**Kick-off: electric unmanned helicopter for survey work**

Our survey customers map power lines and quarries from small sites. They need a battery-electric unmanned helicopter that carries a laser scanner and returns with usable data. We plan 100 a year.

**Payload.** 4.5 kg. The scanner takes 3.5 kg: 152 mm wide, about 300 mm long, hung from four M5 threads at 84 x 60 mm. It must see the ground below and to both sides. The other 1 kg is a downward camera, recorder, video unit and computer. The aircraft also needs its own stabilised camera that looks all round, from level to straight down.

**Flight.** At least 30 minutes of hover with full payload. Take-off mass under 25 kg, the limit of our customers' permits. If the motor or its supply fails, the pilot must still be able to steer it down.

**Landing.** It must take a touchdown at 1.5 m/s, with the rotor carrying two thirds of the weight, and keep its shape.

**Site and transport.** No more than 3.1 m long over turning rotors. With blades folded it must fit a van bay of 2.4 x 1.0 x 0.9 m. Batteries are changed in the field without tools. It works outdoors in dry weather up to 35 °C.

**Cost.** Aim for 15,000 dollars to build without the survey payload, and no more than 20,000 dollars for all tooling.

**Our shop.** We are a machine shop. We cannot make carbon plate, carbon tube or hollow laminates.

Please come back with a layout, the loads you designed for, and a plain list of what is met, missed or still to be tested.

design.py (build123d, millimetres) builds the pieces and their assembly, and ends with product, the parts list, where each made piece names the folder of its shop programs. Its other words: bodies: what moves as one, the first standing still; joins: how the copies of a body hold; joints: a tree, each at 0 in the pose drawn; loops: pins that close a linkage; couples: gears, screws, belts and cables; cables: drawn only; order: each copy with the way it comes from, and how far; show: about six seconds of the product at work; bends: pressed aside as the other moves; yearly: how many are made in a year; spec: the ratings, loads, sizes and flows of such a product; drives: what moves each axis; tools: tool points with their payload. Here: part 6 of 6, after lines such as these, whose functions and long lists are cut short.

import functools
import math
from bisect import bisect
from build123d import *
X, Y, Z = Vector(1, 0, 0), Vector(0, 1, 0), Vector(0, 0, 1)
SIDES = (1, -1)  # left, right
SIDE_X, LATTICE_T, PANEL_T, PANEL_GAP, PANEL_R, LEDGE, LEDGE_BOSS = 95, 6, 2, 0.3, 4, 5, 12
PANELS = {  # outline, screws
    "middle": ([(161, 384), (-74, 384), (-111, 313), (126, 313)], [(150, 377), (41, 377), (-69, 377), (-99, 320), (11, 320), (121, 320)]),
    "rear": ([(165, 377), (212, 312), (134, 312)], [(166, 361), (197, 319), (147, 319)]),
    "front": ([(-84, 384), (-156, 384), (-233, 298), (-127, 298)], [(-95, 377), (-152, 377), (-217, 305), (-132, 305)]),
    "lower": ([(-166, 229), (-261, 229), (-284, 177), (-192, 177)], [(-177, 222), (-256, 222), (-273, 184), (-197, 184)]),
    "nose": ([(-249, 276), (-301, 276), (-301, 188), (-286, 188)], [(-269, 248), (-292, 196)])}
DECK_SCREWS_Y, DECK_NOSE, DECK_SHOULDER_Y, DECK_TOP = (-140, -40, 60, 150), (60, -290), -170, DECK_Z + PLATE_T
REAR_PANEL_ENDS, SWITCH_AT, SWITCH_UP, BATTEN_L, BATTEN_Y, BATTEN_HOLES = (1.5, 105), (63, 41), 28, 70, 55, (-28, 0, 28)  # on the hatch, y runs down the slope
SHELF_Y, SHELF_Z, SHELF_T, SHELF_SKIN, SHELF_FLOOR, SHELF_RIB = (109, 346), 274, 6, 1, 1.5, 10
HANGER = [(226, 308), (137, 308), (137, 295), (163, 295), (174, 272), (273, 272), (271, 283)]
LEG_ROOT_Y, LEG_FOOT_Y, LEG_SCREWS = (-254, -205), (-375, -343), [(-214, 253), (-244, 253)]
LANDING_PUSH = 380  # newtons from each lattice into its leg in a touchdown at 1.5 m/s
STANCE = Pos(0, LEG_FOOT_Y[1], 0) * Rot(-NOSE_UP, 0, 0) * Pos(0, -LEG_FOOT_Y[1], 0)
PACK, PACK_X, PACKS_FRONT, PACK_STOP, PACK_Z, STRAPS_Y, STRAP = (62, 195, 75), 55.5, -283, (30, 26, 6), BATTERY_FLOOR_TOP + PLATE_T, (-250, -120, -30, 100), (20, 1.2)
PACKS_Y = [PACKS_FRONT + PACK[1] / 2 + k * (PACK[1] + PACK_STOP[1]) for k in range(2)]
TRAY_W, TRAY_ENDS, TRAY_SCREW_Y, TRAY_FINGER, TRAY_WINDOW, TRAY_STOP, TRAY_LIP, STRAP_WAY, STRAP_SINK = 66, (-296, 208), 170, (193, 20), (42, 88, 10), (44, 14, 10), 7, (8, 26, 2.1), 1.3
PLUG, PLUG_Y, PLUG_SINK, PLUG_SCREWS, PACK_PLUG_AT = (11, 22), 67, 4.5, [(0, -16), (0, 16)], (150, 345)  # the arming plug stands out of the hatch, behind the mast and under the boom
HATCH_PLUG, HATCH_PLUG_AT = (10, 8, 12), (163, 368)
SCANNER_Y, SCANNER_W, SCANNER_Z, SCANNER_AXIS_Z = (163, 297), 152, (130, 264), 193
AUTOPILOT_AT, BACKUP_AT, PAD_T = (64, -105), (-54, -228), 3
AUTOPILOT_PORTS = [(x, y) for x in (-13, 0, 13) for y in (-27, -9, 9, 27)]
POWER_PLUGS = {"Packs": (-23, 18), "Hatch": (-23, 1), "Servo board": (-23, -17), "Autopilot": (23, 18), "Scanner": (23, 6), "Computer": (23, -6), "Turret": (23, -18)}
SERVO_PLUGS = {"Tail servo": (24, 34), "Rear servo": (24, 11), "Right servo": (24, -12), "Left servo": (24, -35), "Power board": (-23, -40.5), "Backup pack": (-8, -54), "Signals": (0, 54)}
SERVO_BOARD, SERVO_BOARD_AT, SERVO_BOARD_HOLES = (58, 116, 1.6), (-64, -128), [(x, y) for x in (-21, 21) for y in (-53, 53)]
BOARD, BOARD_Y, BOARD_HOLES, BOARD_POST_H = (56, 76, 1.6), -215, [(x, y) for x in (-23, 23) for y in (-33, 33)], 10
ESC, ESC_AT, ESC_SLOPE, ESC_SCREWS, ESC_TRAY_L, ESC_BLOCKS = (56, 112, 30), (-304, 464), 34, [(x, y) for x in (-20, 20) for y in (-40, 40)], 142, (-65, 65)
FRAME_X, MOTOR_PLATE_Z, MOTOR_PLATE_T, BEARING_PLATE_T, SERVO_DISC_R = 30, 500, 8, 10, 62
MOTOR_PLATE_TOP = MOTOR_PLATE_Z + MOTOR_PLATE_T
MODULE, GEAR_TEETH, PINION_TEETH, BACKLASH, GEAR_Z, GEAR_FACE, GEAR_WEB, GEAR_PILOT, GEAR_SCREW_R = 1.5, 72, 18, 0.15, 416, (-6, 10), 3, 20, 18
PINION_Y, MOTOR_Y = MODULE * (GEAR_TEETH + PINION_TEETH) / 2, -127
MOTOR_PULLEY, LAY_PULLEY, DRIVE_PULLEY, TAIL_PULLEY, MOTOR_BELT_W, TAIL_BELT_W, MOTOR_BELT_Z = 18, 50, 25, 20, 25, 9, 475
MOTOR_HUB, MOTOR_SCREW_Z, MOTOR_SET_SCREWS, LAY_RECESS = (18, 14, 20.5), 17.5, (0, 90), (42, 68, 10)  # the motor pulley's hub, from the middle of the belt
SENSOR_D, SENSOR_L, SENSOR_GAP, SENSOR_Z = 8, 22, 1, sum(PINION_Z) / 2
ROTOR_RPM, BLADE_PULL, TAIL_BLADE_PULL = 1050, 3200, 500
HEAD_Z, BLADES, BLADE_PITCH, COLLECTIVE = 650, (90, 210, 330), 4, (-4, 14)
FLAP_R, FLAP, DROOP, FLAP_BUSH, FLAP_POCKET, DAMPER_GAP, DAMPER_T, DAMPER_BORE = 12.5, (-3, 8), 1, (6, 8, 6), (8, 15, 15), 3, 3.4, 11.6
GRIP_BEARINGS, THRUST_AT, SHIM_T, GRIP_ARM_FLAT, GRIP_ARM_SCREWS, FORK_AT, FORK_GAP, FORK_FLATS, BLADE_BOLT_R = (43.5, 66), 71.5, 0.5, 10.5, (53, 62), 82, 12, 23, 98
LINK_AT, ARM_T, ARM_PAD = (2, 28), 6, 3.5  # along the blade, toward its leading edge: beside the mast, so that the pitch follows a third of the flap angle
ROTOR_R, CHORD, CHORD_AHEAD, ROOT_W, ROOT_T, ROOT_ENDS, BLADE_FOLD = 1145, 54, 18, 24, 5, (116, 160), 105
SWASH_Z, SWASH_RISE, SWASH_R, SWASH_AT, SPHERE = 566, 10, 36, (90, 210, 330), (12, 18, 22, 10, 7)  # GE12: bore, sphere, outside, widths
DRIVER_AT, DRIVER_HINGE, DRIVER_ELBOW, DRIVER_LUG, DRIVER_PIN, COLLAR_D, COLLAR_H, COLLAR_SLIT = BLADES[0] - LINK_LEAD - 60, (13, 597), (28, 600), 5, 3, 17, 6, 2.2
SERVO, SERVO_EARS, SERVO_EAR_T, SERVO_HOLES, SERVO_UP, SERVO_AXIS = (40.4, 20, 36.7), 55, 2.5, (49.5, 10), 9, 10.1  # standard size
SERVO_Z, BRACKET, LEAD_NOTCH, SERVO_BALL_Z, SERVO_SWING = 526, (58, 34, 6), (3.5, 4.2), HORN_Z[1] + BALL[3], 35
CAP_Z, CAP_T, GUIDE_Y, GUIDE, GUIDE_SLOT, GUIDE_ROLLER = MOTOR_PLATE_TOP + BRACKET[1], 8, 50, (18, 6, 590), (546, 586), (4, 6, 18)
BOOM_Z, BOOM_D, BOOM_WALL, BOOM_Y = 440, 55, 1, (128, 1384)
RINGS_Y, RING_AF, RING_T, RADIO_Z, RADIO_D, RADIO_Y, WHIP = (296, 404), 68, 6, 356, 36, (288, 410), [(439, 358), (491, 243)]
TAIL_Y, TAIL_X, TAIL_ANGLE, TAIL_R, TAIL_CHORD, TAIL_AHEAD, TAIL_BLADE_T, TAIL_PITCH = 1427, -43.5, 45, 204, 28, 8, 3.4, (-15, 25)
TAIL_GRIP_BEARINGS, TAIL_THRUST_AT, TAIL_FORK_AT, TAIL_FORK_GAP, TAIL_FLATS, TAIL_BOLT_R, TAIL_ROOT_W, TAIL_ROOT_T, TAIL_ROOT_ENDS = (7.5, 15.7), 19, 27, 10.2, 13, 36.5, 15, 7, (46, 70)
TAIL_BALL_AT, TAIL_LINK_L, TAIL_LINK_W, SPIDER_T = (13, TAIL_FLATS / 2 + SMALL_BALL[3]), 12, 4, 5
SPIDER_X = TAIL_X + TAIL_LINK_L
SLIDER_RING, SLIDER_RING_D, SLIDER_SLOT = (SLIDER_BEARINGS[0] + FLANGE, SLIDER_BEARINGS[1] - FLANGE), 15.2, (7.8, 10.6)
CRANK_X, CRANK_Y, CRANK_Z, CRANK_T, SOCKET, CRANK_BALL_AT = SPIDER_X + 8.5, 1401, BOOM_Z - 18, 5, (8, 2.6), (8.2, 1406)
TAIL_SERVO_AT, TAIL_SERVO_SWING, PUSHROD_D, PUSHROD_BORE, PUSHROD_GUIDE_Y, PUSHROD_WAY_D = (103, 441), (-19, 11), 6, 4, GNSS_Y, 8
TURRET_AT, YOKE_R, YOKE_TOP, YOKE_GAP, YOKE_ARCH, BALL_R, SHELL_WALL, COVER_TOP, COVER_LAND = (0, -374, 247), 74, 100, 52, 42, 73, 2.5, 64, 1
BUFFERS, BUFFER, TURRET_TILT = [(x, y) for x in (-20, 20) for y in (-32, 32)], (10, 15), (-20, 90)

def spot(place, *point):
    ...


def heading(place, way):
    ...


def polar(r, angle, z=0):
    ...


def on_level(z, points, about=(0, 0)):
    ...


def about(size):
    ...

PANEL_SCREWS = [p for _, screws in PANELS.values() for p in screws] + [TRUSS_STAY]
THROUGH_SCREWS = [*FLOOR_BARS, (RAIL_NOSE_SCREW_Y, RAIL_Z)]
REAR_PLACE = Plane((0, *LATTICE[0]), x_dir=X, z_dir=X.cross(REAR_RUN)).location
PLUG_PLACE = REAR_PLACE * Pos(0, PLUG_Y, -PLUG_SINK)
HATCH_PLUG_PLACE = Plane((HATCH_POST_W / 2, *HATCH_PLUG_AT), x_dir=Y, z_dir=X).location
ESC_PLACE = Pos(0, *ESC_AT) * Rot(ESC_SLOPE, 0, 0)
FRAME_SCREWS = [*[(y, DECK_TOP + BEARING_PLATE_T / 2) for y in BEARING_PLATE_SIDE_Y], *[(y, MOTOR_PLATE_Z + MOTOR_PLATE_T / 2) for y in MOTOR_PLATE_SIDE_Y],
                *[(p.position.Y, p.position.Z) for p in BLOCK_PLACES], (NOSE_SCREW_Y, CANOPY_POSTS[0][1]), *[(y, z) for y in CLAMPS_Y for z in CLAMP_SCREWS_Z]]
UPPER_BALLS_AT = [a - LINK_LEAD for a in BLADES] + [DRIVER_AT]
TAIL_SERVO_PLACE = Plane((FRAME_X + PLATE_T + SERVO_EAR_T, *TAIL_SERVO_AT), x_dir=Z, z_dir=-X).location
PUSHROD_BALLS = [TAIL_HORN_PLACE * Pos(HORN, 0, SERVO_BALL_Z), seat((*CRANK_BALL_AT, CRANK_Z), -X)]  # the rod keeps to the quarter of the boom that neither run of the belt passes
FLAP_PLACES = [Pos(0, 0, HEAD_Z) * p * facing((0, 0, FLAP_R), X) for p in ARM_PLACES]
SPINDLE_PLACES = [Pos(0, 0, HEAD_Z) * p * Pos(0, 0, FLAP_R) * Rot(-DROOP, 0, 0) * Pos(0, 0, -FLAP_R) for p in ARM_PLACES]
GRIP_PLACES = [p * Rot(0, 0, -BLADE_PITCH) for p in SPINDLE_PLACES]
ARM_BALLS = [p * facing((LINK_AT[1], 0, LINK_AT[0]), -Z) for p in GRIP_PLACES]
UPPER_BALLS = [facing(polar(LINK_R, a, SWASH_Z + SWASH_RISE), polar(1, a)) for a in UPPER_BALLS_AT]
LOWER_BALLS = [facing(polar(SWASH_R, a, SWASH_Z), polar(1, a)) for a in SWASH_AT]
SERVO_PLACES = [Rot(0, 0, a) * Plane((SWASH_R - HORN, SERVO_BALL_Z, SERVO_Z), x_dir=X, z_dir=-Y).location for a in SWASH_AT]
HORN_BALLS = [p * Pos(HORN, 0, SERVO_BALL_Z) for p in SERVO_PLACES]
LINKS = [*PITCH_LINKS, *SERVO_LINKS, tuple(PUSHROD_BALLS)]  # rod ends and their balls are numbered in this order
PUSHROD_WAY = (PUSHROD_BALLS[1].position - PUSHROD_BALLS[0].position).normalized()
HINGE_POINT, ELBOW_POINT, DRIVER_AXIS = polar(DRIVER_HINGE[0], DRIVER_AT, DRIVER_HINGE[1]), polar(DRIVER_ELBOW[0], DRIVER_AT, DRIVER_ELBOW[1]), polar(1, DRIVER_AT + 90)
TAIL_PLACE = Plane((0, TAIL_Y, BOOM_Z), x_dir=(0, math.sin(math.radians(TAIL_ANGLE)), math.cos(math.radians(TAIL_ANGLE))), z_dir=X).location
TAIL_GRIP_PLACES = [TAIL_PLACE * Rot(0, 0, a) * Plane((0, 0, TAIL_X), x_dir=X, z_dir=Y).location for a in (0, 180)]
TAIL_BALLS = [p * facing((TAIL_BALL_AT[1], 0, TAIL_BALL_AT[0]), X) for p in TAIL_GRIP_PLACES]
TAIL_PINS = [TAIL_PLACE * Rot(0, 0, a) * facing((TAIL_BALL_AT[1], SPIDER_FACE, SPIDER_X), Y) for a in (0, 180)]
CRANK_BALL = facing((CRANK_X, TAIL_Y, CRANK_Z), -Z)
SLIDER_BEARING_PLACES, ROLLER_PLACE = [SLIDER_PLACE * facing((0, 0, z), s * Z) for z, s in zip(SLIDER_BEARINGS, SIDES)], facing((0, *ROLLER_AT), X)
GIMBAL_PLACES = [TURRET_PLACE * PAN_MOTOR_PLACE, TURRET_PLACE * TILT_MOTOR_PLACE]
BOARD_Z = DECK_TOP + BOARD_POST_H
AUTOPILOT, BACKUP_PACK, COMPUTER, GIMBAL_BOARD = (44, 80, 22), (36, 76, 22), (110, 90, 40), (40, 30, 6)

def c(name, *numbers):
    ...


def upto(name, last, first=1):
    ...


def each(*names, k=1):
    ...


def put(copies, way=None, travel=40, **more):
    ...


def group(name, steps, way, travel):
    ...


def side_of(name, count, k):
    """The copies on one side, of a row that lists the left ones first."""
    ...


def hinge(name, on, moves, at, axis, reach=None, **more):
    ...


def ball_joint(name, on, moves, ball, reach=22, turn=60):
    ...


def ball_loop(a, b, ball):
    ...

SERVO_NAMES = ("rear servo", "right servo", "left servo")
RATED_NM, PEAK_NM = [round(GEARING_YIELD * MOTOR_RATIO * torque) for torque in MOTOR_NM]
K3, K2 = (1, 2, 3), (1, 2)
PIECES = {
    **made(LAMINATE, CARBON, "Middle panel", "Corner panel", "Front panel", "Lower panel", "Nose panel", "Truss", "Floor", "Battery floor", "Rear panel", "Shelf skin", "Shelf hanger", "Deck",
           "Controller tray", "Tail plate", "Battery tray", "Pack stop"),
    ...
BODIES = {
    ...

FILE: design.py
    "yoke": [*each("Yoke", "Gimbal rotor", "Gimbal controller", "Idler"), *each("Gimbal stator", "Ring bearing inner", k=2), *c("Yoke cover", 1, 2), *upto("Pan screw", 3), *upto("Stator screw", 6, 4), *upto("Idler screw", 3), *upto("Shell screw", 4)],
    "camera ball": [*each("Ball shell", "Dome", "Turret camera"), *each("Gimbal rotor", "Ring bearing outer", k=2), *upto("Tilt screw", 3), *c("Camera screw", 1, 2)],
}

JOINS = [
    *[[f"Mast bearing outer-{k}", f"{plate}-1", "press"] for k, plate in zip(K3, ("Bearing plate", "Motor plate", "Mast cap"))],
    *[[f"{name} bearing inner-{k}", f"{shaft}-1", "press"] for name in ("Foot", "Shaft") for k, shaft in zip(K2, ("Layshaft", "Tail drive shaft"))], ["Motor bearing outer-1", "Motor bridge-1", "press"],
    *[[f"Freewheel-{k}", other, "press"] for k in K2 for other in ("Layshaft-1", "Layshaft pulley-1")],
    *[[f"{name} bearing outer-{k}", f"Grip-{k}", "press"] for name in ("Root", "Grip") for k in K3],
    ["Hub-1", "Mast-1", "clamp"], *[[bush, "Hub-1", "press"] for bush in upto("Flap bush", 6)], *[[f"Flap pin-{k}", f"Spindle-{k}", "press"] for k in K3], *[[f"Main blade-{k}", f"Blade spar-{k}", "glue"] for k in K3],
    *[[f"Blade bush-{k + 1}", f"Blade spar-{k // 2 + 1}", "glue"] for k in range(6)], *[[f"Tail blade bush-{k + 1}", f"Tail blade-{k // 2 + 1}", "glue"] for k in range(4)],
    *[[f"Blade skin-{k + 1}", f"{core}-{k // 2 + 1}", "glue"] for k in range(6) for core in ("Main blade", "Blade spar")], *[[f"Tail blade skin-{k + 1}", f"Tail blade-{k // 2 + 1}", "glue"] for k in range(4)],
    *[[f"Tail grip bearing outer-{k + 1}", f"Tail grip-{k // 2 + 1}", "press"] for k in range(4)],
    *[[f"Thrust bearing seat-{k}", f"Grip-{k}", "press"] for k in K3], *[[f"Tail thrust bearing seat-{k}", f"Tail grip-{k}", "press"] for k in K2],
    *[[f"Tail bearing outer-{k}", f"Tail plate-{k}", "press"] for k in K2], ["Boom key-1", "Boom clamp-1", "press"],
    ["Swash socket-1", "Upper swash ring-1", "press"], ["Ring bearing inner-1", "Upper swash ring-1", "press"], ["Ring bearing outer-1", "Lower swash ring-1", "press"],
    ["Ring bearing outer-2", "Ball shell-1", "glue"],
    ["Slider socket-1", "Bellcrank-1", "press"], ["Fork pin-1", "Bellcrank-1", "press"], ["Spider-1", "Slider-1", "press"],
    *[[f"Slider bearing {ring}-{k}", other, "press"] for k in K2 for ring, other in (("inner", "Slider-1"), ("outer", "Slider ring-1"))],
    ["Driver collar-1", "Mast-1", "clamp"], *[[f"{name}-{k}", "Boom-1", "clamp"] for name in ("Boom clamp", "Boom ring") for k in K2],
    *[[f"{name}-1", "Boom-1", "glue"] for name in ("Fin", "Tail ring", "Aerial bracket", "Lead conduit", "Boom sleeve")], ["GNSS aerial-1", "Aerial bracket-1", "glue"],
    *[[f"Pushrod tip-{k}", "Pushrod-1", "glue"] for k in K2],
    *[[f"Battery strap-{k + 1}", other, "tie"] for k in range(8) for other in (f"Battery-{2 * (k // 4) + k % 2 + 1}", f"Battery tray-{k % 2 + 1}")],
    *[[f"Pack stop-{k + 1}", f"Battery tray-{k % 2 + 1}", "glue"] for k in range(4)], *[[f"Tray nut-{k}", "Battery floor-1", "press"] for k in K2], *[[f"Hatch insert-{k}", "Hatch post-1", "press"] for k in K2],
    *[[f"Pack plug-{k}", f"Pack socket-{k}", "press"] for k in K2], ["Hatch plug-1", "Hatch socket-1", "press"], ["Hatch socket-1", "Hatch post-1", "glue"], ["Rotor speed sensor-1", "Gear pan-1", "glue"], ["Shelf skin-1", "Shelf-1", "glue"],
    *[[f"Cable clip-{k + 1}", ("Upper frame-1", "Upper frame-2", "Deck-1")[k // 2], "glue"] for k in range(6)],
    *[[f"Damping pad-{k}", other, "glue"] for k, unit in zip(K2, ("Autopilot-1", "Backup battery-1")) for other in (unit, "Deck-1")],
    ["Slip ring-1", "Gimbal stator-1", "glue"], ["Gimbal controller-1", "Yoke-1", "glue"], ["Dome-1", "Ball shell-1", "glue"],
    *[[f"{name}-1", "Canopy-1", "glue"] for name in ("Upper grille", "Lower grille", "Mast trim", "Slit cover")],
]

JOINTS = [
    hinge("main rotor", "frame", "main rotor", (0, 0, MOTOR_PLATE_Z), -Z),
    hinge("layshaft", "frame", "layshaft", (0, -PINION_Y, MOTOR_PLATE_Z), -Z),
    hinge("motor", "frame", "motor", (0, MOTOR_Y, MOTOR_PLATE_TOP), -Z),
    hinge("tail drive", "frame", "tail drive", (0, PINION_Y, MOTOR_PLATE_Z), Z),
    hinge("tail rotor", "frame", "tail rotor", (0, TAIL_Y, BOOM_Z), -X),
    hinge("belt roller", "frame", "belt roller", ROLLER_PLACE.position, X),  # it stands just off the belt's back and keeps its teeth from jumping
    {"name": "collective", "type": "slide", "on": "main rotor", "moves": "swash ball", "at": [0, 0, SWASH_Z], "axis": [0, 0, 1], "range": [LINK_AT[1] * math.sin(math.radians(a - BLADE_PITCH)) for a in COLLECTIVE]},
    {"name": "cyclic", "type": "ball", "on": "swash ball", "moves": "upper swash ring", "at": [0, 0, SWASH_Z], "axis": [0, 0, 1], "range": {"tilt": [-11, 11], "lean": [-11, 11], "turn": [-5, 5]}},
    hinge("swash bearing", "upper swash ring", "lower swash ring", (0, 0, SWASH_Z), Z),
    {"name": "guide roller", "type": "slide", "on": "lower swash ring", "moves": "guide roller", "at": [0, GUIDE_Y, SWASH_Z], "axis": [0, 1, 0], "range": [-1.3, 1.3]},  # it also turns on its pin
    hinge("driver arm", "main rotor", "driver arm", HINGE_POINT, DRIVER_AXIS, (-36, 43)),
    hinge("driver elbow", "driver arm", "driver link", ELBOW_POINT, DRIVER_AXIS, (-43, 43)),
    *[hinge(f"blade flap {k}", "main rotor", f"spindle {k}", p.position, heading(p, Z), FLAP, holds_by=c("Flap damper", k) + c("Hub")) for k, p in zip(K3, FLAP_PLACES)],
    *[hinge(f"blade pitch {k}", f"spindle {k}", f"grip {k}", spot(p, 0, 0, GRIP_BEARINGS[0]), heading(p, -Z), (-20, 20)) for k, p in zip(K3, GRIP_PLACES)],
    *[hinge(f"blade lag {k}", f"grip {k}", f"blade {k}", spot(p, 0, 0, BLADE_BOLT_R), heading(p, Y), (-BLADE_FOLD, BLADE_FOLD), holds_by=c("Grip", k) + c("Blade bush", 2 * k)) for k, p in zip(K3, GRIP_PLACES)],
    *[ball_joint(f"pitch link {k}", f"grip {k}", f"pitch link {k}", ball) for k, ball in zip(K3, ARM_BALLS)],
    *[hinge(name, "frame", f"{name} horn", p.position, heading(p, Z), (-SERVO_SWING, SERVO_SWING)) for name, p in zip(SERVO_NAMES, SERVO_PLACES)],
    *[ball_joint(f"{name} link", f"{name} horn", f"{name} link", ball) for name, ball in zip(SERVO_NAMES, HORN_BALLS)],
    hinge("tail servo", "frame", "tail servo horn", TAIL_SERVO_PLACE.position, X, TAIL_SERVO_SWING),
    ball_joint("pushrod", "tail servo horn", "pushrod", PUSHROD_BALLS[0]),
    hinge("bellcrank", "frame", "bellcrank", (CRANK_X, CRANK_Y, BOOM_Z), Z, (-12, 12)),
    {"name": "tail slider", "type": "slide", "on": "tail rotor", "moves": "slider", "at": [SPIDER_X, TAIL_Y, BOOM_Z], "axis": [1, 0, 0], "range": [TAIL_BALL_AT[1] * math.sin(math.radians(a)) for a in TAIL_PITCH]},
    hinge("slider bearing", "slider", "slider ring", (SPIDER_X + SLIDER_RING[0], TAIL_Y, BOOM_Z), X),
    *[hinge(f"tail pitch {k}", "tail rotor", f"tail grip {k}", spot(p, 0, 0, TAIL_GRIP_BEARINGS[0]), heading(p, -Z), TAIL_PITCH) for k, p in zip(K2, TAIL_GRIP_PLACES)],
    *[hinge(f"tail link {k}", "slider", f"tail link {k}", spot(p, 0, 0, TAIL_LINK_W / 2), heading(p, Z), (-8, 8)) for k, p in zip(K2, TAIL_PINS)],
    hinge("turret pan", "frame", "yoke", GIMBAL_PLACES[0].position, Z),
    hinge("turret tilt", "yoke", "camera ball", TURRET_AT, X, TURRET_TILT),
]

LOOPS = [
    {"between": ["frame", "guide roller"], "type": "slot", "at": [0, GUIDE_Y, SWASH_Z], "axis": [0, 1, 0], "along": [0, 0, 1]},
    ball_loop("driver link", "upper swash ring", UPPER_BALLS[3]),
    *[ball_loop(f"pitch link {k}", "upper swash ring", ball) for k, ball in zip(K3, UPPER_BALLS)],
    *[ball_loop(f"{name} link", "lower swash ring", ball) for name, ball in zip(SERVO_NAMES, LOWER_BALLS)],
    ball_loop("pushrod", "bellcrank", PUSHROD_BALLS[1]), ball_loop("bellcrank", "slider ring", CRANK_BALL),
    {"between": ["slider ring", "bellcrank"], "type": "slot", "at": [CRANK_X, TAIL_Y, BOOM_Z + sum(SLIDER_SLOT) / 2], "axis": [0, 0, 1], "along": [0, 1, 0]},
    *[ball_loop(f"tail link {k}", f"tail grip {k}", ball) for k, ball in zip(K2, TAIL_BALLS)],
]


def rings(name, *numbers):
    return [n for k in numbers for n in each(f"{name} inner", f"{name} outer", k=k)]


def link_steps(rod_name, k, first):
    way = (LINKS[first // 2][1].position - LINKS[first // 2][0].position).normalized()
    return [put(c(rod_name, k)), put(each("Rod end", "Rod end ball", k=first), -way, 25), put(each("Rod end", "Rod end ball", k=first + 1), way, 25)]


def panel_screws(k, middle):
    return [name for name, p in zip(side_of("Panel screw", len(PANEL_SCREWS), k), PANEL_SCREWS) if (p in PANELS["middle"][1] + PANELS["front"][1]) == middle]


def side_steps(k, way):
    return [put(each("Corner panel", "Lower panel", "Nose panel", "Truss", k=k + 1), way, 20), put(panel_screws(k, False), way, 20)]


def side_screw_steps(k, way):
    return [put(side_of("Cross bar screw", len(THROUGH_SCREWS), k) + side_of("Rail screw", 4, k) + side_of("Leg screw", 2, k), way)]


def tray_steps(k, s):
    loaded = [put(c("Battery tray", k)), put(c("Pack stop", k, k + 2), Z, 20), put(c("Battery", k, k + 2), Z, 20), put(c("Battery strap", *range(k, 9, 2)), in_place="tied")]
    return [{"group": f"tray {k}", "steps": loaded}, put([f"@tray {k}"], path=[[0, HANGER[5][0] - TRAY_ENDS[0], 0], [s * 150, 0, 0]]), put(c("Tray thumb screw", k), Z, 20), put(c("Pack plug", k), s * X, 20)]


def servo_steps(k):
    out = heading(SERVO_PLACES[k - 1], Z)
    return group(SERVO_NAMES[k - 1], [put(c("Servo bracket", k)), put(each("Swash servo", "Swash servo horn", k=k), out, 50), put(upto("Servo screw", 4 * k, 4 * k - 3), out, 30),
                                      *group(f"servo link {k}", link_steps("Servo rod", k, 5 + 2 * k), out, 20), put(c("Horn screw", k), out, 20)], Z, 120)


def spindle_steps(k):
    out, across = heading(SPINDLE_PLACES[k - 1], Z), heading(FLAP_PLACES[k - 1], Z)
    return [put(c("Flap bush", 2 * k - 1), across, 15), put(c("Flap bush", 2 * k), -across, 15), *group(f"spindle {k}", [put(c("Spindle", k)), put(c("Flap damper", k), -out, 20)], out, 30), put(c("Flap pin", k), across, 25)]


def grip_steps(k):
    out, ahead = heading(GRIP_PLACES[k - 1], Z), heading(GRIP_PLACES[k - 1], X)
    return [*group(f"grip {k}", [put(c("Grip", k)), put(rings("Root bearing", k), -out, 15), put(rings("Grip bearing", k), out, 60)], out, 90), put(c("Grip shim", k), out, 50),
            put(each("Thrust bearing seat", "Thrust bearing race", k=k), out, 50), put(c("Spindle washer", k), out, 50), put(c("Spindle screw", k), out, 50), put(c("Arm screw", 2 * k - 1, 2 * k), ahead, 30)]


def tail_grip_steps(k):
    out, ahead = heading(TAIL_GRIP_PLACES[k - 1], Z), heading(TAIL_GRIP_PLACES[k - 1], X)
    return [*group(f"tail grip {k}", [put(c("Tail grip", k)), put(rings("Tail grip bearing", 2 * k - 1), -out, 10), put(rings("Tail grip bearing", 2 * k), out, 35), put(each("Tail link", "Tail link ball", k=k), ahead, 15),
                                      put(c("Small ball screw", k), ahead, 20)], out, 40),
            put(c("Tail grip shim", k), out, 35), put(each("Tail thrust bearing seat", "Tail thrust bearing race", k=k), out, 35), put(c("Tail spindle washer", k), out, 35), put(c("Tail spindle screw", k), out, 35)]


def over_deck(s):
    return [[s * 55, 0, 0], [0, 0, 4], [s * 70, 0, 0]]


def blade_steps(root, skin, bush, bolt, nut, places, cores=()):
    steps = []
    for k, p in enumerate(places, 1):
        bushed = [put(c(root, k)), *[put(c(core, k), heading(p, -X), 40) for core in cores], put(each(skin, bush, k=2 * k - 1), heading(p, Y), 15), put(each(skin, bush, k=2 * k), heading(p, -Y), 15)]
        steps += [*group(f"{root.lower()} {k}", bushed, heading(p, Z), 50), put(c(bolt, k), heading(p, -Y), 35), put(c(nut, k), heading(p, Y), 15)]
    return steps


REAR_OUT, ESC_OUT, TAIL_OUT, FRAME_COUNT = heading(REAR_PLACE, Z), heading(ESC_PLACE, Z), heading(TAIL_PLACE, X), len(FRAME_SCREWS)
ORDER = [
    put(c("Lattice left")), *side_steps(0, X), put(c("Leg left"), X), put(upto("Cross bar", 3) + c("Leg beam", 1, 2) + c("Floor rail"), -X, 60), *side_screw_steps(0, X),
    *group("right side", [put(c("Lattice right")), *side_steps(1, -X), put(c("Floor rail", 2), X, 30), put(side_of("Rail screw", 4, 1), -X, 20)], -X, 60),
    put(c("Leg right"), -X), put(side_of("Cross bar screw", len(THROUGH_SCREWS), 1) + side_of("Leg screw", 2, 1), -X),
    *group("floor", [put(c("Floor")), put(c("Cable grommet", 4, 5), in_place="opened"), put(c("Payload computer"), -Z), put(upto("Unit screw", 10, 7), Z, 20), put(c("Survey camera"), Z),
                     put(each("Recorder ring", "Recorder capsule"), Z), put(upto("Unit screw", 6), -Z, 20)], -Z, 260),
    put(upto("Floor screw", 4), -Z, 20),
    *group("belly box", [put(c("Belly box")), put(c("Box grommet"), -Y, 20), put(upto("Box angle", 6), Z, 80), *[put(side_of("Box rivet", 9, k), s * X, 15) for k, s in enumerate(SIDES)]], -Z, 100), put(upto("Floor screw", 8, 5), -Z, 90),
    put(c("Floor post", 1, 2), Z, 150),
    *group("battery floor", [put(c("Battery floor")), put(c("Cable grommet", 3), in_place="opened"), put(c("Tray nut", 1, 2) + c("Video unit"), -Z, 20), put(c("Video unit screw", 1, 2) + each("Fuse block", "Hatch post") + c("Tray stop", 1, 2), Z, 20),
                             put(c("Fuse block screw", 1, 2) + c("Hatch post screw", 1, 2) + upto("Tray stop screw", 4), -Z, 20), put(c("Arming socket") + c("Hatch insert", 1, 2), REAR_OUT, 30), put(c("Socket screw", 1, 2), REAR_OUT, 30),
                             put(each("Pack socket", "Hatch socket"), X, 30), put(c("Socket screw", 3, 4), X, 30), put(c("Pack socket", 2), -X, 30), put(c("Socket screw", 5, 6), -X, 30)], Z, 140),
    put(upto("Battery floor screw", 8), Z, 120), put(c("Deck beam", 1, 2), Z, 30), *[put(side_of("Beam screw", 4, k), s * X, 20) for k, s in enumerate(SIDES)],
    *group("shelf", [put(c("Shelf")), put(c("Shelf skin"), Z, 20), put(each("Scanner", "Scanner ring", "Scanner inertial unit"), -Z), put(upto("Scanner screw", 4), Z, 30)], Y, 200),
    *[step for k, s in enumerate(SIDES) for step in (put(c("Shelf hanger", k + 1), s * X, 20), put(side_of("Hanger screw", 6, k), s * X, 20))],
    *group("deck", [put(c("Deck")), put(c("Cable grommet", 1, 2), in_place="opened"), put(c("Frame block") + upto("Board post", 4), Z, 20), put(c("Under deck screw", 1, 2) + upto("Post screw", 4), -Z, 20), put(c("Power board"), Z, 20),
                    put(upto("Board screw", 4), Z, 20)], Z, 40), put(upto("Deck screw", 8) + c("Hatch post screw", 3, 4), Z, 30),
    *group("bearing plate", [put(c("Bearing plate")), put(rings("Mast bearing", 1), Z, 20)], Z, 40), put(upto("Bearing plate screw", 4), Z, 40),
    put(c("Gear pan"), Z, 40), put(upto("Gear pan screw", 4), Z, 40),
    # The shafts get their bearings on the bench, pressed by the inner rings, and are lowered in mesh; the outer rings slide into the plates.
    *group("gear train", [put(c("Mast")), put(c("Gear hub"), -Z, 70), put(c("Main gear"), Z, 250), put(upto("Gear washer", 6), Z, 240), put(upto("Gear screw", 6), Z, 240), put(c("Gear bolt"), X, 80), put(c("Mast nut"), -X, 70),
                          put(c("Mast sleeve"), Z, 210),
                          *group("layshaft", [put(c("Layshaft")), *group("freewheel", [put(c("Layshaft pulley")), put(c("Freewheel", 1), -Z, 20), put(c("Freewheel", 2), Z, 20)], Z, 50),
                                              put(rings("Foot bearing", 1), -Z, 20), put(rings("Shaft bearing", 1), Z, 20)], -Y, 40),
                          *group("tail drive", [put(c("Tail drive shaft")), put(c("Drive pulley"), Z, 90), put(c("Set screw"), X, 20), put(rings("Foot bearing", 2), -Z, 20), put(rings("Shaft bearing", 2), Z, 20)], Y, 40)], Z, 40),
    *[put(c("Gear lid", k), s * X, 70) for k, s in zip(K2, SIDES)], put(upto("Lid screw", 4), Z, 20), put(c("Wave washer", 1, 2), Z, 20),
    put(c("Tail belt"), in_place="threaded"),  # looped over its pulley now, and drawn through clamps and boom with a wire as they come
    # To change a belt or the gear, head, swashplate and cap come off and the motor plate is lifted; no bearing is bonded, and none is pressed on both rings.
    *group("motor plate", [put(c("Motor plate")), put(rings("Mast bearing", 2), -Z, 20), put(c("Motor mount"), -Z, 30), put(upto("Mount washer", 4), Z, 20), put(upto("Mount screw", 4), Z, 30),
                           put(each("Motor stator", "Motor rotor", "Motor fan"), Z, 70), put(upto("Motor screw", 4), -Z, 60), put(c("Motor pulley"), -Z, 50),
                           *[put(c("Pulley screw", k), polar(1, a), 30) for k, a in zip(K2, MOTOR_SET_SCREWS)], put(c("Motor belt"), in_place="threaded"), put(c("Bridge post", *K3), -Z, 50),
                           *group("bridge", [put(c("Motor bridge")), put(rings("Motor bearing", 1), Z, 20)], -Z, 30), put(c("Bridge screw", *K3), -Z, 30),
                           *[step for k in K3 for step in servo_steps(k)], put(c("Swash guide"), Z, 90), put(upto("Foot screw", 8), -Z, 60)], Z, 200),
    *group("cap", [put(c("Mast cap")), put(rings("Mast bearing", 3), Z, 20)], Z, 120), put(upto("Cap screw", 6), Z, 120),
    *group("swashplate", [put(c("Lower swash ring")), put(rings("Ring bearing", 1), Z, 20), put(c("Keeper screw", *K3), Z, 20), put(c("Upper swash ring"), Z, 20), put(c("Swash circlip"), in_place="opened"),
                          put(each("Swash socket", "Swash ball"), -Z, 30)], Z, 100),
    put(c("Guide roller"), Y, 60), put(c("Guide pin"), Y, 110), *[put(c("Ball screw", 6 + k), polar(1, SWASH_AT[k - 1]), 60) for k in (2, 3)],
    *group("driver", [put(c("Driver collar")), put(c("Collar screw"), -DRIVER_AXIS, 20), put(c("Driver arm"), polar(1, DRIVER_AT), 20), put(each("Driver link", "Driver ball"), -Z, 20), put(c("Driver screw", 1, 2), -DRIVER_AXIS, 20)], Z, 90),
    put(c("Ball screw", 7), polar(1, DRIVER_AT), 60),
    *[step for k, a in zip(K3, UPPER_BALLS_AT) for step in (*group(f"pitch link {k}", link_steps("Pitch rod", k, 2 * k - 1), polar(1, a), 20), put(c("Ball screw", 3 + k), polar(1, a), 60))],
    {"group": "left frame", "steps": [put(c("Upper frame", 1)), put(each("Tail servo", "Tail servo horn"), path=[[6.7, 0, 0], [0, 0, 13], [40, 0, 0]]),
                                      put(c("Tail servo nut", 1, 2), -Z, 20), put(c("Tail servo nut", 3, 4), -X, 20), put(upto("Tail servo screw", 4), X, 40)]}, put(["@left frame"], path=over_deck(1)),
    *group("front clamp", [put(c("Boom clamp")), put(c("Boom key"), -Z, 20)], -X, 140),
    put(c("Frame block", 2, 3) + each("Post block", "Nose plate") + c("Boom clamp", 2), -X, 140), put(side_of("Frame screw", FRAME_COUNT, 0), X, 90),
    *group("boom", [put(c("Boom")), put(c("Boom sleeve"), -Y, 120), put(c("Lead conduit"), Y, 1270), put(c("Fin"), -Y, 720), put(c("Pushrod guide"), Y, 750), put(c("Guide screw"), -Z, 20),
                    put(c("Aerial bracket"), Z, 40), put(c("GNSS aerial"), Z, 30), put(c("Tail ring"), Y, 40), put(c("Short set screw", 3), -Z, 20), put(c("Boom ring", 2), -Y, 300), put(c("Boom ring", 1), -Y, 200),
                    put(c("Ring screw", 1, 2), X, 50), put(c("Radio"), -Y, 300), put(c("Radio whip"), X, 60), put(c("Set screw", 2, 3), -Z, 30),
                    *group("pushrod", [put(c("Pushrod")), put(c("Pushrod tip", 1), -PUSHROD_WAY, 30), put(c("Pushrod tip", 2), PUSHROD_WAY, 30), put(each("Rod end", "Rod end ball", k=13), -PUSHROD_WAY, 25)], -PUSHROD_WAY, 1300),
                    put(each("Rod end", "Rod end ball", k=14), PUSHROD_WAY, 40)], Y, 400),
    put(c("Clamp screw", 1, 2), X, 100), put(c("Horn screw", 4), -X, 120),  # the belt is tightened first, then the rod ends are turned to set the tail's pitch
    put(c("Upper frame", 2), path=over_deck(-1)), put(side_of("Frame screw", FRAME_COUNT, 1), -X, 90),
    put(upto("Board post", 8, 5), Z, 20), put(upto("Post screw", 8, 5), -Z, 20), put(c("Servo board"), Z, 20), put(upto("Board screw", 8, 5), Z, 20), put(c("Rotor speed sensor"), X, 40),
    *[step for k, s in enumerate(SIDES) for step in (put(each("Middle panel", "Front panel", k=k + 1), s * X, 20), put(panel_screws(k, True), s * X, 20))],
    *group("left tail plate", [put(c("Tail plate", 1)), put(rings("Tail bearing", 1), -X, 15)], X, 40), put(c("Tail plate screw", 1, 2), X, 40), put(c("Tail pulley"), Y, 40),
    *group("right tail plate", [put(c("Tail plate", 2)), put(rings("Tail bearing", 2), X, 15)], Y, 50), put(c("Tail plate screw", 3, 4), -X, 40),
    *group("bellcrank", [put(c("Bellcrank")), put(each("Slider socket", "Slider ball"), -Z, 15), put(c("Fork pin"), Z, 15)], -X, 50), put(c("Bellcrank pin"), -Z, 40), put(c("Ball screw", 10), X, 40),
    *group("slider", [put(c("Slider ring")), put(rings("Slider bearing", 1), -X, 15), put(rings("Slider bearing", 2), X, 15), put(c("Slider"), X, 20), put(c("Spider"), -X, 15)], Y, 50),
    put(c("Tail shaft"), -X, 80), put(c("Short set screw", 1), TAIL_OUT, 40), put(c("Small ball screw", 3), -Z, 30),
    put(c("Roller spacer", 1, 2), Z, 20), put(rings("Belt roller", 1), Z, 20), put(c("Roller screw"), X, 40), put(c("Roller nut"), path=[[-6, 0, 0], [0, 30, 0]]),
    *group("tail hub", [put(c("Tail hub")), *[step for k in K2 for step in tail_grip_steps(k)]], -X, 40), put(c("Short set screw", 2), TAIL_OUT, 40), *[put(c("Tail link pin", k), heading(p, Z), 60) for k, p in zip(K2, TAIL_PINS)],
    *group("turret", [put(c("Yoke")), put(each("Gimbal stator", "Gimbal rotor"), Z, 30), put(upto("Pan screw", 3), -Z, 190), put(c("Gimbal controller"), -Z, 190), put(c("Slip ring"), Z, 30),
                      *group("camera ball", [put(c("Ball shell")), put(each("Gimbal stator", "Gimbal rotor", k=2), X, 40), put(upto("Tilt screw", 3), -X, 100), put(rings("Ring bearing", 2), -X, 20), put(c("Turret camera"), -Y, 100),
                                             put(c("Camera screw", 1, 2), -X, 40), put(c("Dome"), -Y, 70)], -Z, 160),
                      put(upto("Stator screw", 6, 4), X, 40), put(c("Idler"), -X, 40), put(upto("Idler screw", 3), -X, 40), put(c("Yoke cover", 1), X, 30), put(c("Shell screw", 1, 2), X, 30), put(c("Yoke cover", 2), -X, 30),
                      put(c("Shell screw", 3, 4), -X, 30), put(c("Turret plate"), Z, 20), put(upto("Stator screw", 3), Z, 20), put(upto("Turret buffer", 4), Z, 20)], -Y, 200), put(upto("Buffer screw", 4), Z, 120),
    *group("controller", [put(c("Controller tray")), put(c("Speed controller"), ESC_OUT, 20), put(upto("Controller screw", 4), -ESC_OUT, 20)], ESC_OUT, 60), put(upto("Tray screw", 4), ESC_OUT, 60),
    put(c("Cable clip", 1, 2, 5, 6), X, 80), put(c("Cable clip", 3, 4), -X, 80),
    put(c("Damping pad", 1, 2), Z, 190), put(each("Autopilot", "Backup battery"), Z, 190),
    # The canopy is lowered over the mast and the pitch links, its posts go in through its holes, and the head is built on above it.
    *group("canopy", [put(c("Canopy")), put(c("Slit cover"), -Z, 350), put(each("Upper grille", "Lower grille"), Z, 150), put(c("Mast trim"), in_place="opened")], Z, 400),
    *[put(copies, s * X, 120) for k, s in zip(K2, SIDES) for copies in (each("Front canopy post", "Rear canopy post", k=k), each("Front grommet", "Grommet", k=k), c("Wing screw", k, k + 2))],
    *[put(c(name, k), heading(p, way), 20) for k, p in zip(K3[::-1], GRIP_PLACES[::-1]) for name, way in (("Pitch arm", Z), ("Ball screw", -Z))],
    *group("hub", [put(c("Hub")), *[step for k in K3 for step in spindle_steps(k)]], Z, 100), put(c("Hub bolt"), -Y, 120), put(c("Mast nut", 2), Y, 100),
    *[step for k in K3 for step in grip_steps(k)],
    *[step for k, s in zip(K2, SIDES) for step in tray_steps(k, s)], put(c("Hatch plug"), X, 20),
    {"group": "hatch", "steps": [put(c("Rear panel")), put(c("Switch", 1, 2) + c("Hatch batten", 1, 2), -REAR_OUT, 50), put(c("Switch nut", 1, 2) + upto("Rear panel screw", 6), REAR_OUT, 50)]},
    put(["@hatch"], path=[[0, 25, 0], [-250, 0, 0]]), put(c("Hatch screw", 1, 2), path=[list(REAR_OUT * 13), [0, 30, -12], [-150, 0, 0]]), put(c("Arming plug"), REAR_OUT, 20),
    *blade_steps("Blade spar", "Blade skin", "Blade bush", "Blade bolt", "Blade nut", GRIP_PLACES, ["Main blade"]), *blade_steps("Tail blade", "Tail blade skin", "Tail blade bush", "Tail blade bolt", "Tail blade nut", TAIL_GRIP_PLACES),
]


def lead(d, finish, out, into, points, on=("frame", "frame")):
    """A cable that leaves its first point one way and enters its last another; only that point lies on the second body."""
    p = [Vector(q) for q in points]
    ways = [out, *[(b - a).normalized() + (c - b).normalized() for a, b, c in zip(p, p[1:], p[2:])], into]
    return {"d": d, "finish": finish, "through": [[on[k == len(p) - 1], list(p[k]), list(ways[k].normalized())] for k in range(len(p))]}


def both_leads(d, finish, out, into, points):
    """A cable on the left, and its mirror image."""
    return [lead(d, finish, *[Vector(s * x, y, z) for x, y, z in (out, into)], [(s * x, y, z) for x, y, z in points]) for s in SIDES]


# Rails:
#   44.4 V, 80 A (120 A peak): each tray's two packs in series reach the fuse block by their own plug and 10 AWG leads; 8 AWG leads go on through the 125 A fuse and the arming plug to the speed controller.
#   44.4 V, 8 A peak: from the 15 A blade fuse to the power board, where avionics (7 A) and payloads (5 A) each have a fuse and a switch on the hatch.
#   8.3 V, four times 5 A: servo board, one converter a servo. 8.3 V, 5 A: power board to the autopilot, which feeds the radio, the GNSS aerial and the rotor speed sensor.
#   7.4 V, 20 A: the 2S pack backs these five rails, each through a diode, once the avionics switch is on. It is kept charged, and the autopilot reads its voltage.
#   12 V, 5 A: power board to the scanner. 12 V, 5 A: power board to the turret and the payload computer, which feeds the units in the lower bay.
# Drivers and inputs:
#   Main motor: three phases from the speed controller, which takes its signal from the autopilot and reports voltage and current to it. A Hall sensor on the main gear gives the rotor's own speed, in autorotation too.
#   Stop: the arming plug breaks the motor's supply and leaves the servos alive; in flight the autopilot cuts the controller's signal.
#   Three swash servos and the tail servo, each with its own position sensor: autopilot outputs 1 to 4, by way of the servo board. GNSS aerial, radio and payload computer: autopilot ports.
#   Scanner, survey camera, video unit, flight recorder and turret: payload computer, which sends their data to the radio. Pan and tilt motors with their encoders, turret camera: gimbal controller, through the slip ring.
# The main packs' leads, the motor's supply and its phases have one core; the others carry supply, return and signals in one sheath.
# Inline plugs, cable ties and the slack that lets the hatch come off are left off
RED, DARK, ESC_AFT, CHANNEL_X = "red rubber", "black rubber", heading(ESC_PLACE, Y), PACK_X - PACK[0] / 2
PACK_ENDS = [y + end for y in PACKS_Y for end in about(PACK[1])]
POWER_AT, SERVO_AT = [dict(zip(plugs, on_level(BOARD_Z + BOARD[2], plugs.values(), at))) for plugs, at in ((POWER_PLUGS, (0, BOARD_Y)), (SERVO_PLUGS, SERVO_BOARD_AT))]
PORT_AT = on_level(DECK_TOP + PAD_T + AUTOPILOT[2] + 2, AUTOPILOT_PORTS, AUTOPILOT_AT)
LEAD_AT = [spot(p, -SERVO_AXIS, 0, -22) for p in (*SERVO_PLACES, TAIL_SERVO_PLACE)]
CABLES = [
    *both_leads(5, RED, Y, Y, [(PACK_X, PACK_ENDS[1], 355), (PACK_X, PACK_ENDS[2], 355)]),  # packs in series
    *both_leads(5, RED, Y, -X, [(52, PACK_ENDS[3], 350.5), (47, 145, 350), (33, 150, 350.5)]),  # plus to its plug
    *both_leads(5, DARK, 3 * Y - X, -X, [(CHANNEL_X, -100, 305), (18, -72, 304), (18, -20, 304), (20, 114, 305), (20, 146, 304), (40, 162, 305), (53, 161, 319), (50, 155, 333), (33, 150, 339.5)]),  # minus to its plug
    *both_leads(5, RED, -Y, -Z, [(8, 144.5, 350.5), (8, 90, 349), (9, 64, 340), (9, 56, 321)]),  # plus to the fuse block
    *both_leads(5, DARK, -Y, -Y, [(8, 144.5, 339.5), (10, 104, 323), (9, 65, 305)]),  # minus to the fuse block
    lead(6.5, RED, Y, REAR_OUT, [(0, 65, 312), (0, 140, 309), (0, 172, 311), spot(PLUG_PLACE, 0, PLUG[1] / 4, -12)]),  # main fuse to the arming socket
    lead(6.5, RED, -REAR_OUT, X, [spot(PLUG_PLACE, 0, -PLUG[1] / 4, -12), (0, 160, 321), (0, 70, 329), (0, -70, 338), (-3, -108, 361), (-3, -118, 394), (-7, -126, 416), (-23, -156, 434), (-48, -203, 461), (-53, -266, 492), (-28, -280, 498)]),  # arming socket to the speed controller
    lead(6.5, DARK, -Y, -X, [(6, -5, 310), (7, -70, 322), (5, -110, 356), (4, -118, 394), (6, -128, 418), (18, -163, 438), (46, -220, 462), (54, -276, 483), (28, -294, 488)]),  # minus to the speed controller
    lead(5, DARK, ESC_AFT, Y, [spot(ESC_PLACE, -21, ESC[1] / 2, 11), (-19, -238, 515), (-12, -195, 516), (-9, -161, 515)]),  # motor phase
    lead(5, DARK, ESC_AFT, Y, [spot(ESC_PLACE, 15, ESC[1] / 2, 11), (13, -238, 515), (4, -195, 516), (0, -162, 515)]),  # motor phase
    lead(5, DARK, ESC_AFT, Y, [spot(ESC_PLACE, 21, ESC[1] / 2, 11), (19, -238, 515), (12, -195, 516), (9, -161, 515)]),  # motor phase
    lead(3.5, DARK, -Y, -Z, [(-8, -5, 312), (-12, -70, 322), (-10, -140, 360), (-4, -158, 394), (-9, -171, 420), (-19, -190, 424), POWER_AT["Packs"]]),  # blade fuse and minus to the power board
    lead(4.5, DARK, -Y, -Z, [(7, 158, 368), (0, 110, 366), (-12, -60, 364), (-13, -129, 367), (-3, -153, 394), (-4, -168, 424), (-14, -195, 436), (-21, -210, 426), POWER_AT["Hatch"]]),  # hatch socket to the power board
    lead(4, DARK, -X, -X, [spot(REAR_PLACE, 56.5, SWITCH_AT[1], -7), (33.5, 164.5, 367), spot(HATCH_PLUG_PLACE, 0, 0, HATCH_PLUG[2])]),  # both switches to the hatch plug
    lead(3, DARK, X, X, [spot(REAR_PLACE, -56.5, SWITCH_AT[1], -3), (-18, 178, 371), (18, 178, 371), spot(REAR_PLACE, 56.5, SWITCH_AT[1], -3)]),  # avionics switch, by way of the payload switch
    lead(4, DARK, Z, -Z, [POWER_AT["Servo board"], (-28, -229, 424), (-52, -208, 434), (-80, -176, 426), SERVO_AT["Power board"]]),  # power board to the servo board
    lead(4, DARK, Z, -Z, [(-62, -212, 420), (-67, -204, 434), (-74, -189, 431), SERVO_AT["Backup pack"]]),  # backup pack
    lead(3, DARK, Z, Y, [POWER_AT["Autopilot"], (31, -189, 423), (50, -162, 412), (54, -145, 408)]),  # autopilot supply
    lead(2.5, DARK, Z, heading(SERVO_PLACES[0], X), [SERVO_AT["Rear servo"], (-40, -108, 426), (-40, -60, 443), (-38, -29, 446), (-39, -14, 445), (-41, 0, 462), (-43, -4, 500), (-43, -2, 518), LEAD_AT[0]]),  # rear servo
    lead(2.5, DARK, Z, heading(SERVO_PLACES[1], X), [SERVO_AT["Right servo"], (-41, -128, 429), (-41, -60, 450), (-31, -16, 468), (0, -17, 474), (20, -22, 484), (27, -31, 504), (24, -36, 519), LEAD_AT[1]]),  # right servo
    lead(2.5, DARK, Z, heading(SERVO_PLACES[2], X), [SERVO_AT["Left servo"], (-45, -151, 430), (-42, -60, 440), (-39, -26, 442), (-39, -10, 443), (-31, 18, 461), (0, 34, 474), (15, 40, 494), (19, 39, 517), LEAD_AT[2]]),  # left servo
    lead(2.5, DARK, Z, Z, [SERVO_AT["Tail servo"], (-39, -84, 426), (-37, -50, 441), (-37, -28, 443), (-36, -8, 443), (-37, 36, 444), (-38, 52, 444), (-33, 62, 458), (0, 52, 466), (40, 60, 457), (54, 79, 424), (57, 96, 418), LEAD_AT[3]]),  # tail servo
    lead(3.5, DARK, Z, -Z, [PORT_AT[0], (44, -131, 436), (-1, -122, 443), (-42, -120, 438), (-59, -83, 428), SERVO_AT["Signals"]]),  # servo signals and backup voltage
    lead(2.5, DARK, Z, -X, [PORT_AT[8], (76, -142, 436), (72, -200, 442), (62, -271, 458), (48, -305, 471), (28, -314, 475)]),  # speed controller's signal and current
    lead(2, DARK, X, -Z, [(78.5, 0, SENSOR_Z), (89, -9, 421), (84, -50, 434), (78, -72, 433), PORT_AT[11]]),  # rotor speed sensor
    lead(3, DARK, Z, Y, [PORT_AT[3], (49, -71, 436), (40, -45, 443), (38, -28, 444), (38, -10, 444), (38, 36, 443), (38, 51, 444), (32, 63, 459), (17, 82, 466), (0, 111, 464), (0, 131, 463.7), (0, 160, 463.7), (0, 240, 463.7), (0, 442, 464), (0, 478, 464), (0, 500, 466), (0, 517, 478), (0, 600, 477), (0, 728, 477)]),  # GNSS aerial, bedded in silicone where it leaves the boom
    lead(3.5, DARK, Y, Y, [(70, -65, 403), (70, -34, 400), (69, -11, 401), (62, 98, 399), (62, 120, 401), (51, 168, 399), (36, 215, 393), (14, 258, 368), (9, RADIO_Y[0], 361)]),  # autopilot to the radio
    lead(4, DARK, Z, Y, [POWER_AT["Scanner"], (18, -199, 426), (7, -173, 420), (1, -161, 394), (1, -151, 344), (-3, -138, 296), (-7, -124, 250), (-14, -85, 217), (-31, 8, 196), (-45, 72, 177), (-48, 112, 154), (-48, 131, 150)]),  # scanner supply
    lead(3, DARK, Z, Y, [POWER_AT["Computer"], (19, -205, 432), (11, -174, 426), (5, -158, 394), (5, -148, 346), (3, -139, 296), (11, -131, 266), (40, -115, 222), (45, -95, 165), (43, -77, 147), (42, -60, 142)]),  # computer supply
    lead(3, DARK, X + Y, Y, [(27.5, -130.5, 200), (39, -117, 194), (47, -101, 171), (48, -74, 137), (48, -60, 132)]),  # survey camera
    lead(3, DARK, Y, -Y, [(-53, -77, 184), (-52, -50, 174), (-48, 15, 171), (-32, 47, 175), (-26, 55, 163), (-27, 47, 146), (-28, 30, 142)]),  # flight recorder
    lead(4, DARK, Y, -Y, [(-14, -16, 276), (-24, 14, 262), (-27, 44, 216), (-22, 53, 165), (-20, 46, 152), (-18, 30, 150)]),  # video unit's supply
    lead(4, DARK, Y, -Y, [(4, -16, 276), (0, 26, 264), (-14, 57, 216), (-17, 56, 165), (-13, 48, 146), (-10, 30, 142)]),  # video unit's data
    lead(4, DARK, Y, Y, [(-20, 30, 132), (-20, 50, 140), (-22, 60, 164), (-24, 74, 175), (-28, 91, 162), (-33, 108, 145), (-37, 131, 140)]),  # scanner data
    lead(2.5, DARK, -Y, Y, [(47, -145, 414), (38, -158, 417), (14, -156, 414), (5, -154, 394), (5, -143, 346), (5, -135, 296), (14, -126, 266), (42, -108, 222), (47, -91, 165), (46, -78, 153), (46, -60, 151)]),  # autopilot to the computer
    lead(3, DARK, -Y, Y, [(50, -60, 145), (51, -80, 148), (52, -95, 166), (46, -112, 222), (11, -122, 266), (1, -132, 296), (1, -141, 346), (1, -151, 394), (12, -145, 414), (34, -128, 414), (38, -80, 402), (46, -2, 400), (59, 94, 402), (59, 119, 400), (47, 169, 400), (33, 213, 392), (12, 258, 362), (9, RADIO_Y[0], 353)]),  # computer to the radio
    lead(3, DARK, Z, -Z, [POWER_AT["Turret"], (21, -246, 428), (13, -290, 431), (5, -339, 411), (0, -370, 390), (0, -376, 367)]),  # turret supply
    lead(3, DARK, -Y, -Z, [(-30, -60, 150), (-35, -95, 155), (-35, -118, 155), (-36, -195, 157), (-34, -258, 155), (-27, -281, 160), (-23, -288, 182), (-36, -288, 220), (-55, -290, 252), (-36, -290, 277), (-10, -290, 298), (-4, -295, 355), (-3, -325, 376), (-2, -364, 379), (-2, -373, 367)]),  # turret video and commands
    lead(2, DARK, Z, -X, [(2, -373, 367), (8, -371, 377), (31, -362, 380), (41, -369, 371), (30, -374, 364)]),  # pan motor
    lead(2.5, DARK, -Z, Y, [(0, -374, 353), (0, -368, 339), (0, -349, 340)], on=("yoke", "yoke")),  # slip ring to the gimbal controller
    lead(2.5, DARK, X, -X, [(20, -334, 340), (29, -338, 338), (47, -370, 321), (61, -377, 311), (67, -377, 289), (64, -374, 260), (52, -374, 254)], on=("yoke", "yoke")),  # tilt motor
    lead(2.5, DARK, -X, X, [(-20, -334, 340), (-31, -338, 338), (-48, -370, 321), (-61, -378, 309), (-66, -379, 290), (-67, -376, 262), (-60, -374, 251), (-26, -374, 247)], on=("yoke", "camera ball")),  # turret camera
]


def coned(angle):
    return {f"blade flap {k}": angle for k in K3}


def standing(item, word=None):
    """The same, with its points and directions turned from the aircraft's axes to its stance on the ground."""
    if isinstance(item, dict):
        return {key: standing(value, key) for key, value in item.items()}
    if word == "at":
        return list(spot(STANCE, *item))
    if word in ("axis", "along", "from", "way"):
        return list(heading(STANCE, item))
    if word == "through":
        return [[body, standing(point, "at"), standing(way, "way")] for body, point, way in item]
    return [standing(value, "way" if word == "path" else None) for value in item] if isinstance(item, list) else item

product = {
    "name": "Three-blade electric unmanned helicopter",
    "yearly": 100,
    "pieces": PIECES,
    "bodies": BODIES,
    "joins": JOINS,
    "joints": standing(JOINTS),
    "loops": standing(LOOPS),
    "bends": [[f"Flap damper-{k}", "Hub-1"] for k in K3],
    "couples": [
        {"follows": "layshaft", "drive": "main rotor", "ratio": -GEAR_TEETH / PINION_TEETH, "between": ["Layshaft-1", "Main gear-1"]},
        {"follows": "motor", "drive": "layshaft", "between": ["Motor pulley-1", "Layshaft pulley-1"], "belt": "Motor belt-1"},
        {"follows": "tail drive", "drive": "main rotor", "ratio": GEAR_TEETH / PINION_TEETH, "between": ["Tail drive shaft-1", "Main gear-1"]},
        {"follows": "tail rotor", "drive": "tail drive", "ratio": DRIVE_PULLEY / TAIL_PULLEY, "between": ["Tail pulley-1", "Drive pulley-1"], "belt": "Tail belt-1"},
    ],
    "drives": [
        {"joint": "main rotor", "by": ["Motor stator-1", "Motor rotor-1"], "rated": RATED_NM, "peak": PEAK_NM, "speed": 6 * ROTOR_RPM},
        *[{"joint": name, "by": each("Swash servo", "Swash servo horn", k=k), "rated": 1.1, "peak": 3.2, "speed": 500} for k, name in zip(K3, SERVO_NAMES)],
        {"joint": "tail servo", "by": each("Tail servo", "Tail servo horn"), "rated": 0.5, "peak": 1.5, "speed": 920},
        *[{"joint": name, "by": each("Gimbal stator", "Gimbal rotor", k=k), "rated": 0.15, "peak": 0.3, "speed": 120} for k, name in zip(K2, ("turret pan", "turret tilt"))],
    ],
    "tools": standing([{"on": "Shelf-1", "at": [0, sum(SCANNER_Y) / 2, SHELF_Z], "payload_kg": 4.5}]),
    "cables": standing(CABLES),
    "order": standing(ORDER),
    "show": [
        {"move": {"main rotor": 360, **coned(2), **{name: 14 for name in SERVO_NAMES}, "tail servo": -18}, "seconds": 2},
        {"move": {"main rotor": 720, **coned(1), "rear servo": 25, "right servo": -5, "left servo": -5, "tail servo": 10, "turret pan": 60, "turret tilt": 70}, "seconds": 2},
        {"move": {"main rotor": 1080, **coned(0), **{name: 0 for name in SERVO_NAMES}, "tail servo": 0, "turret pan": -45, "turret tilt": 20}, "seconds": 2},
    ],
    "spec": {"grams": 24900, "volts": 44.4, "watts": 3500, "loads": standing([
        {"joint": "main rotor", "newton_metres": RATED_NM}, {"on": "Hub-1", "newtons": 520, "way": [0, 0, 1], "at": [0, 0, HEAD_Z]},
        {"on": "Lattice left-1", "newtons": LANDING_PUSH, "way": [0, 0, -1], "at": [SIDE_X, sum(LEG_ROOT_Y) / 2, LEG_SCREWS[0][1]]},
        {"on": "Grip-1", "newtons": BLADE_PULL, "way": list(heading(GRIP_PLACES[0], Z)), "at": list(spot(GRIP_PLACES[0], 0, 0, BLADE_BOLT_R))},
        {"on": "Tail grip-1", "newtons": TAIL_BLADE_PULL, "way": list(heading(TAIL_GRIP_PLACES[0], Z)), "at": list(spot(TAIL_GRIP_PLACES[0], 0, 0, TAIL_BOLT_R))}])},
}
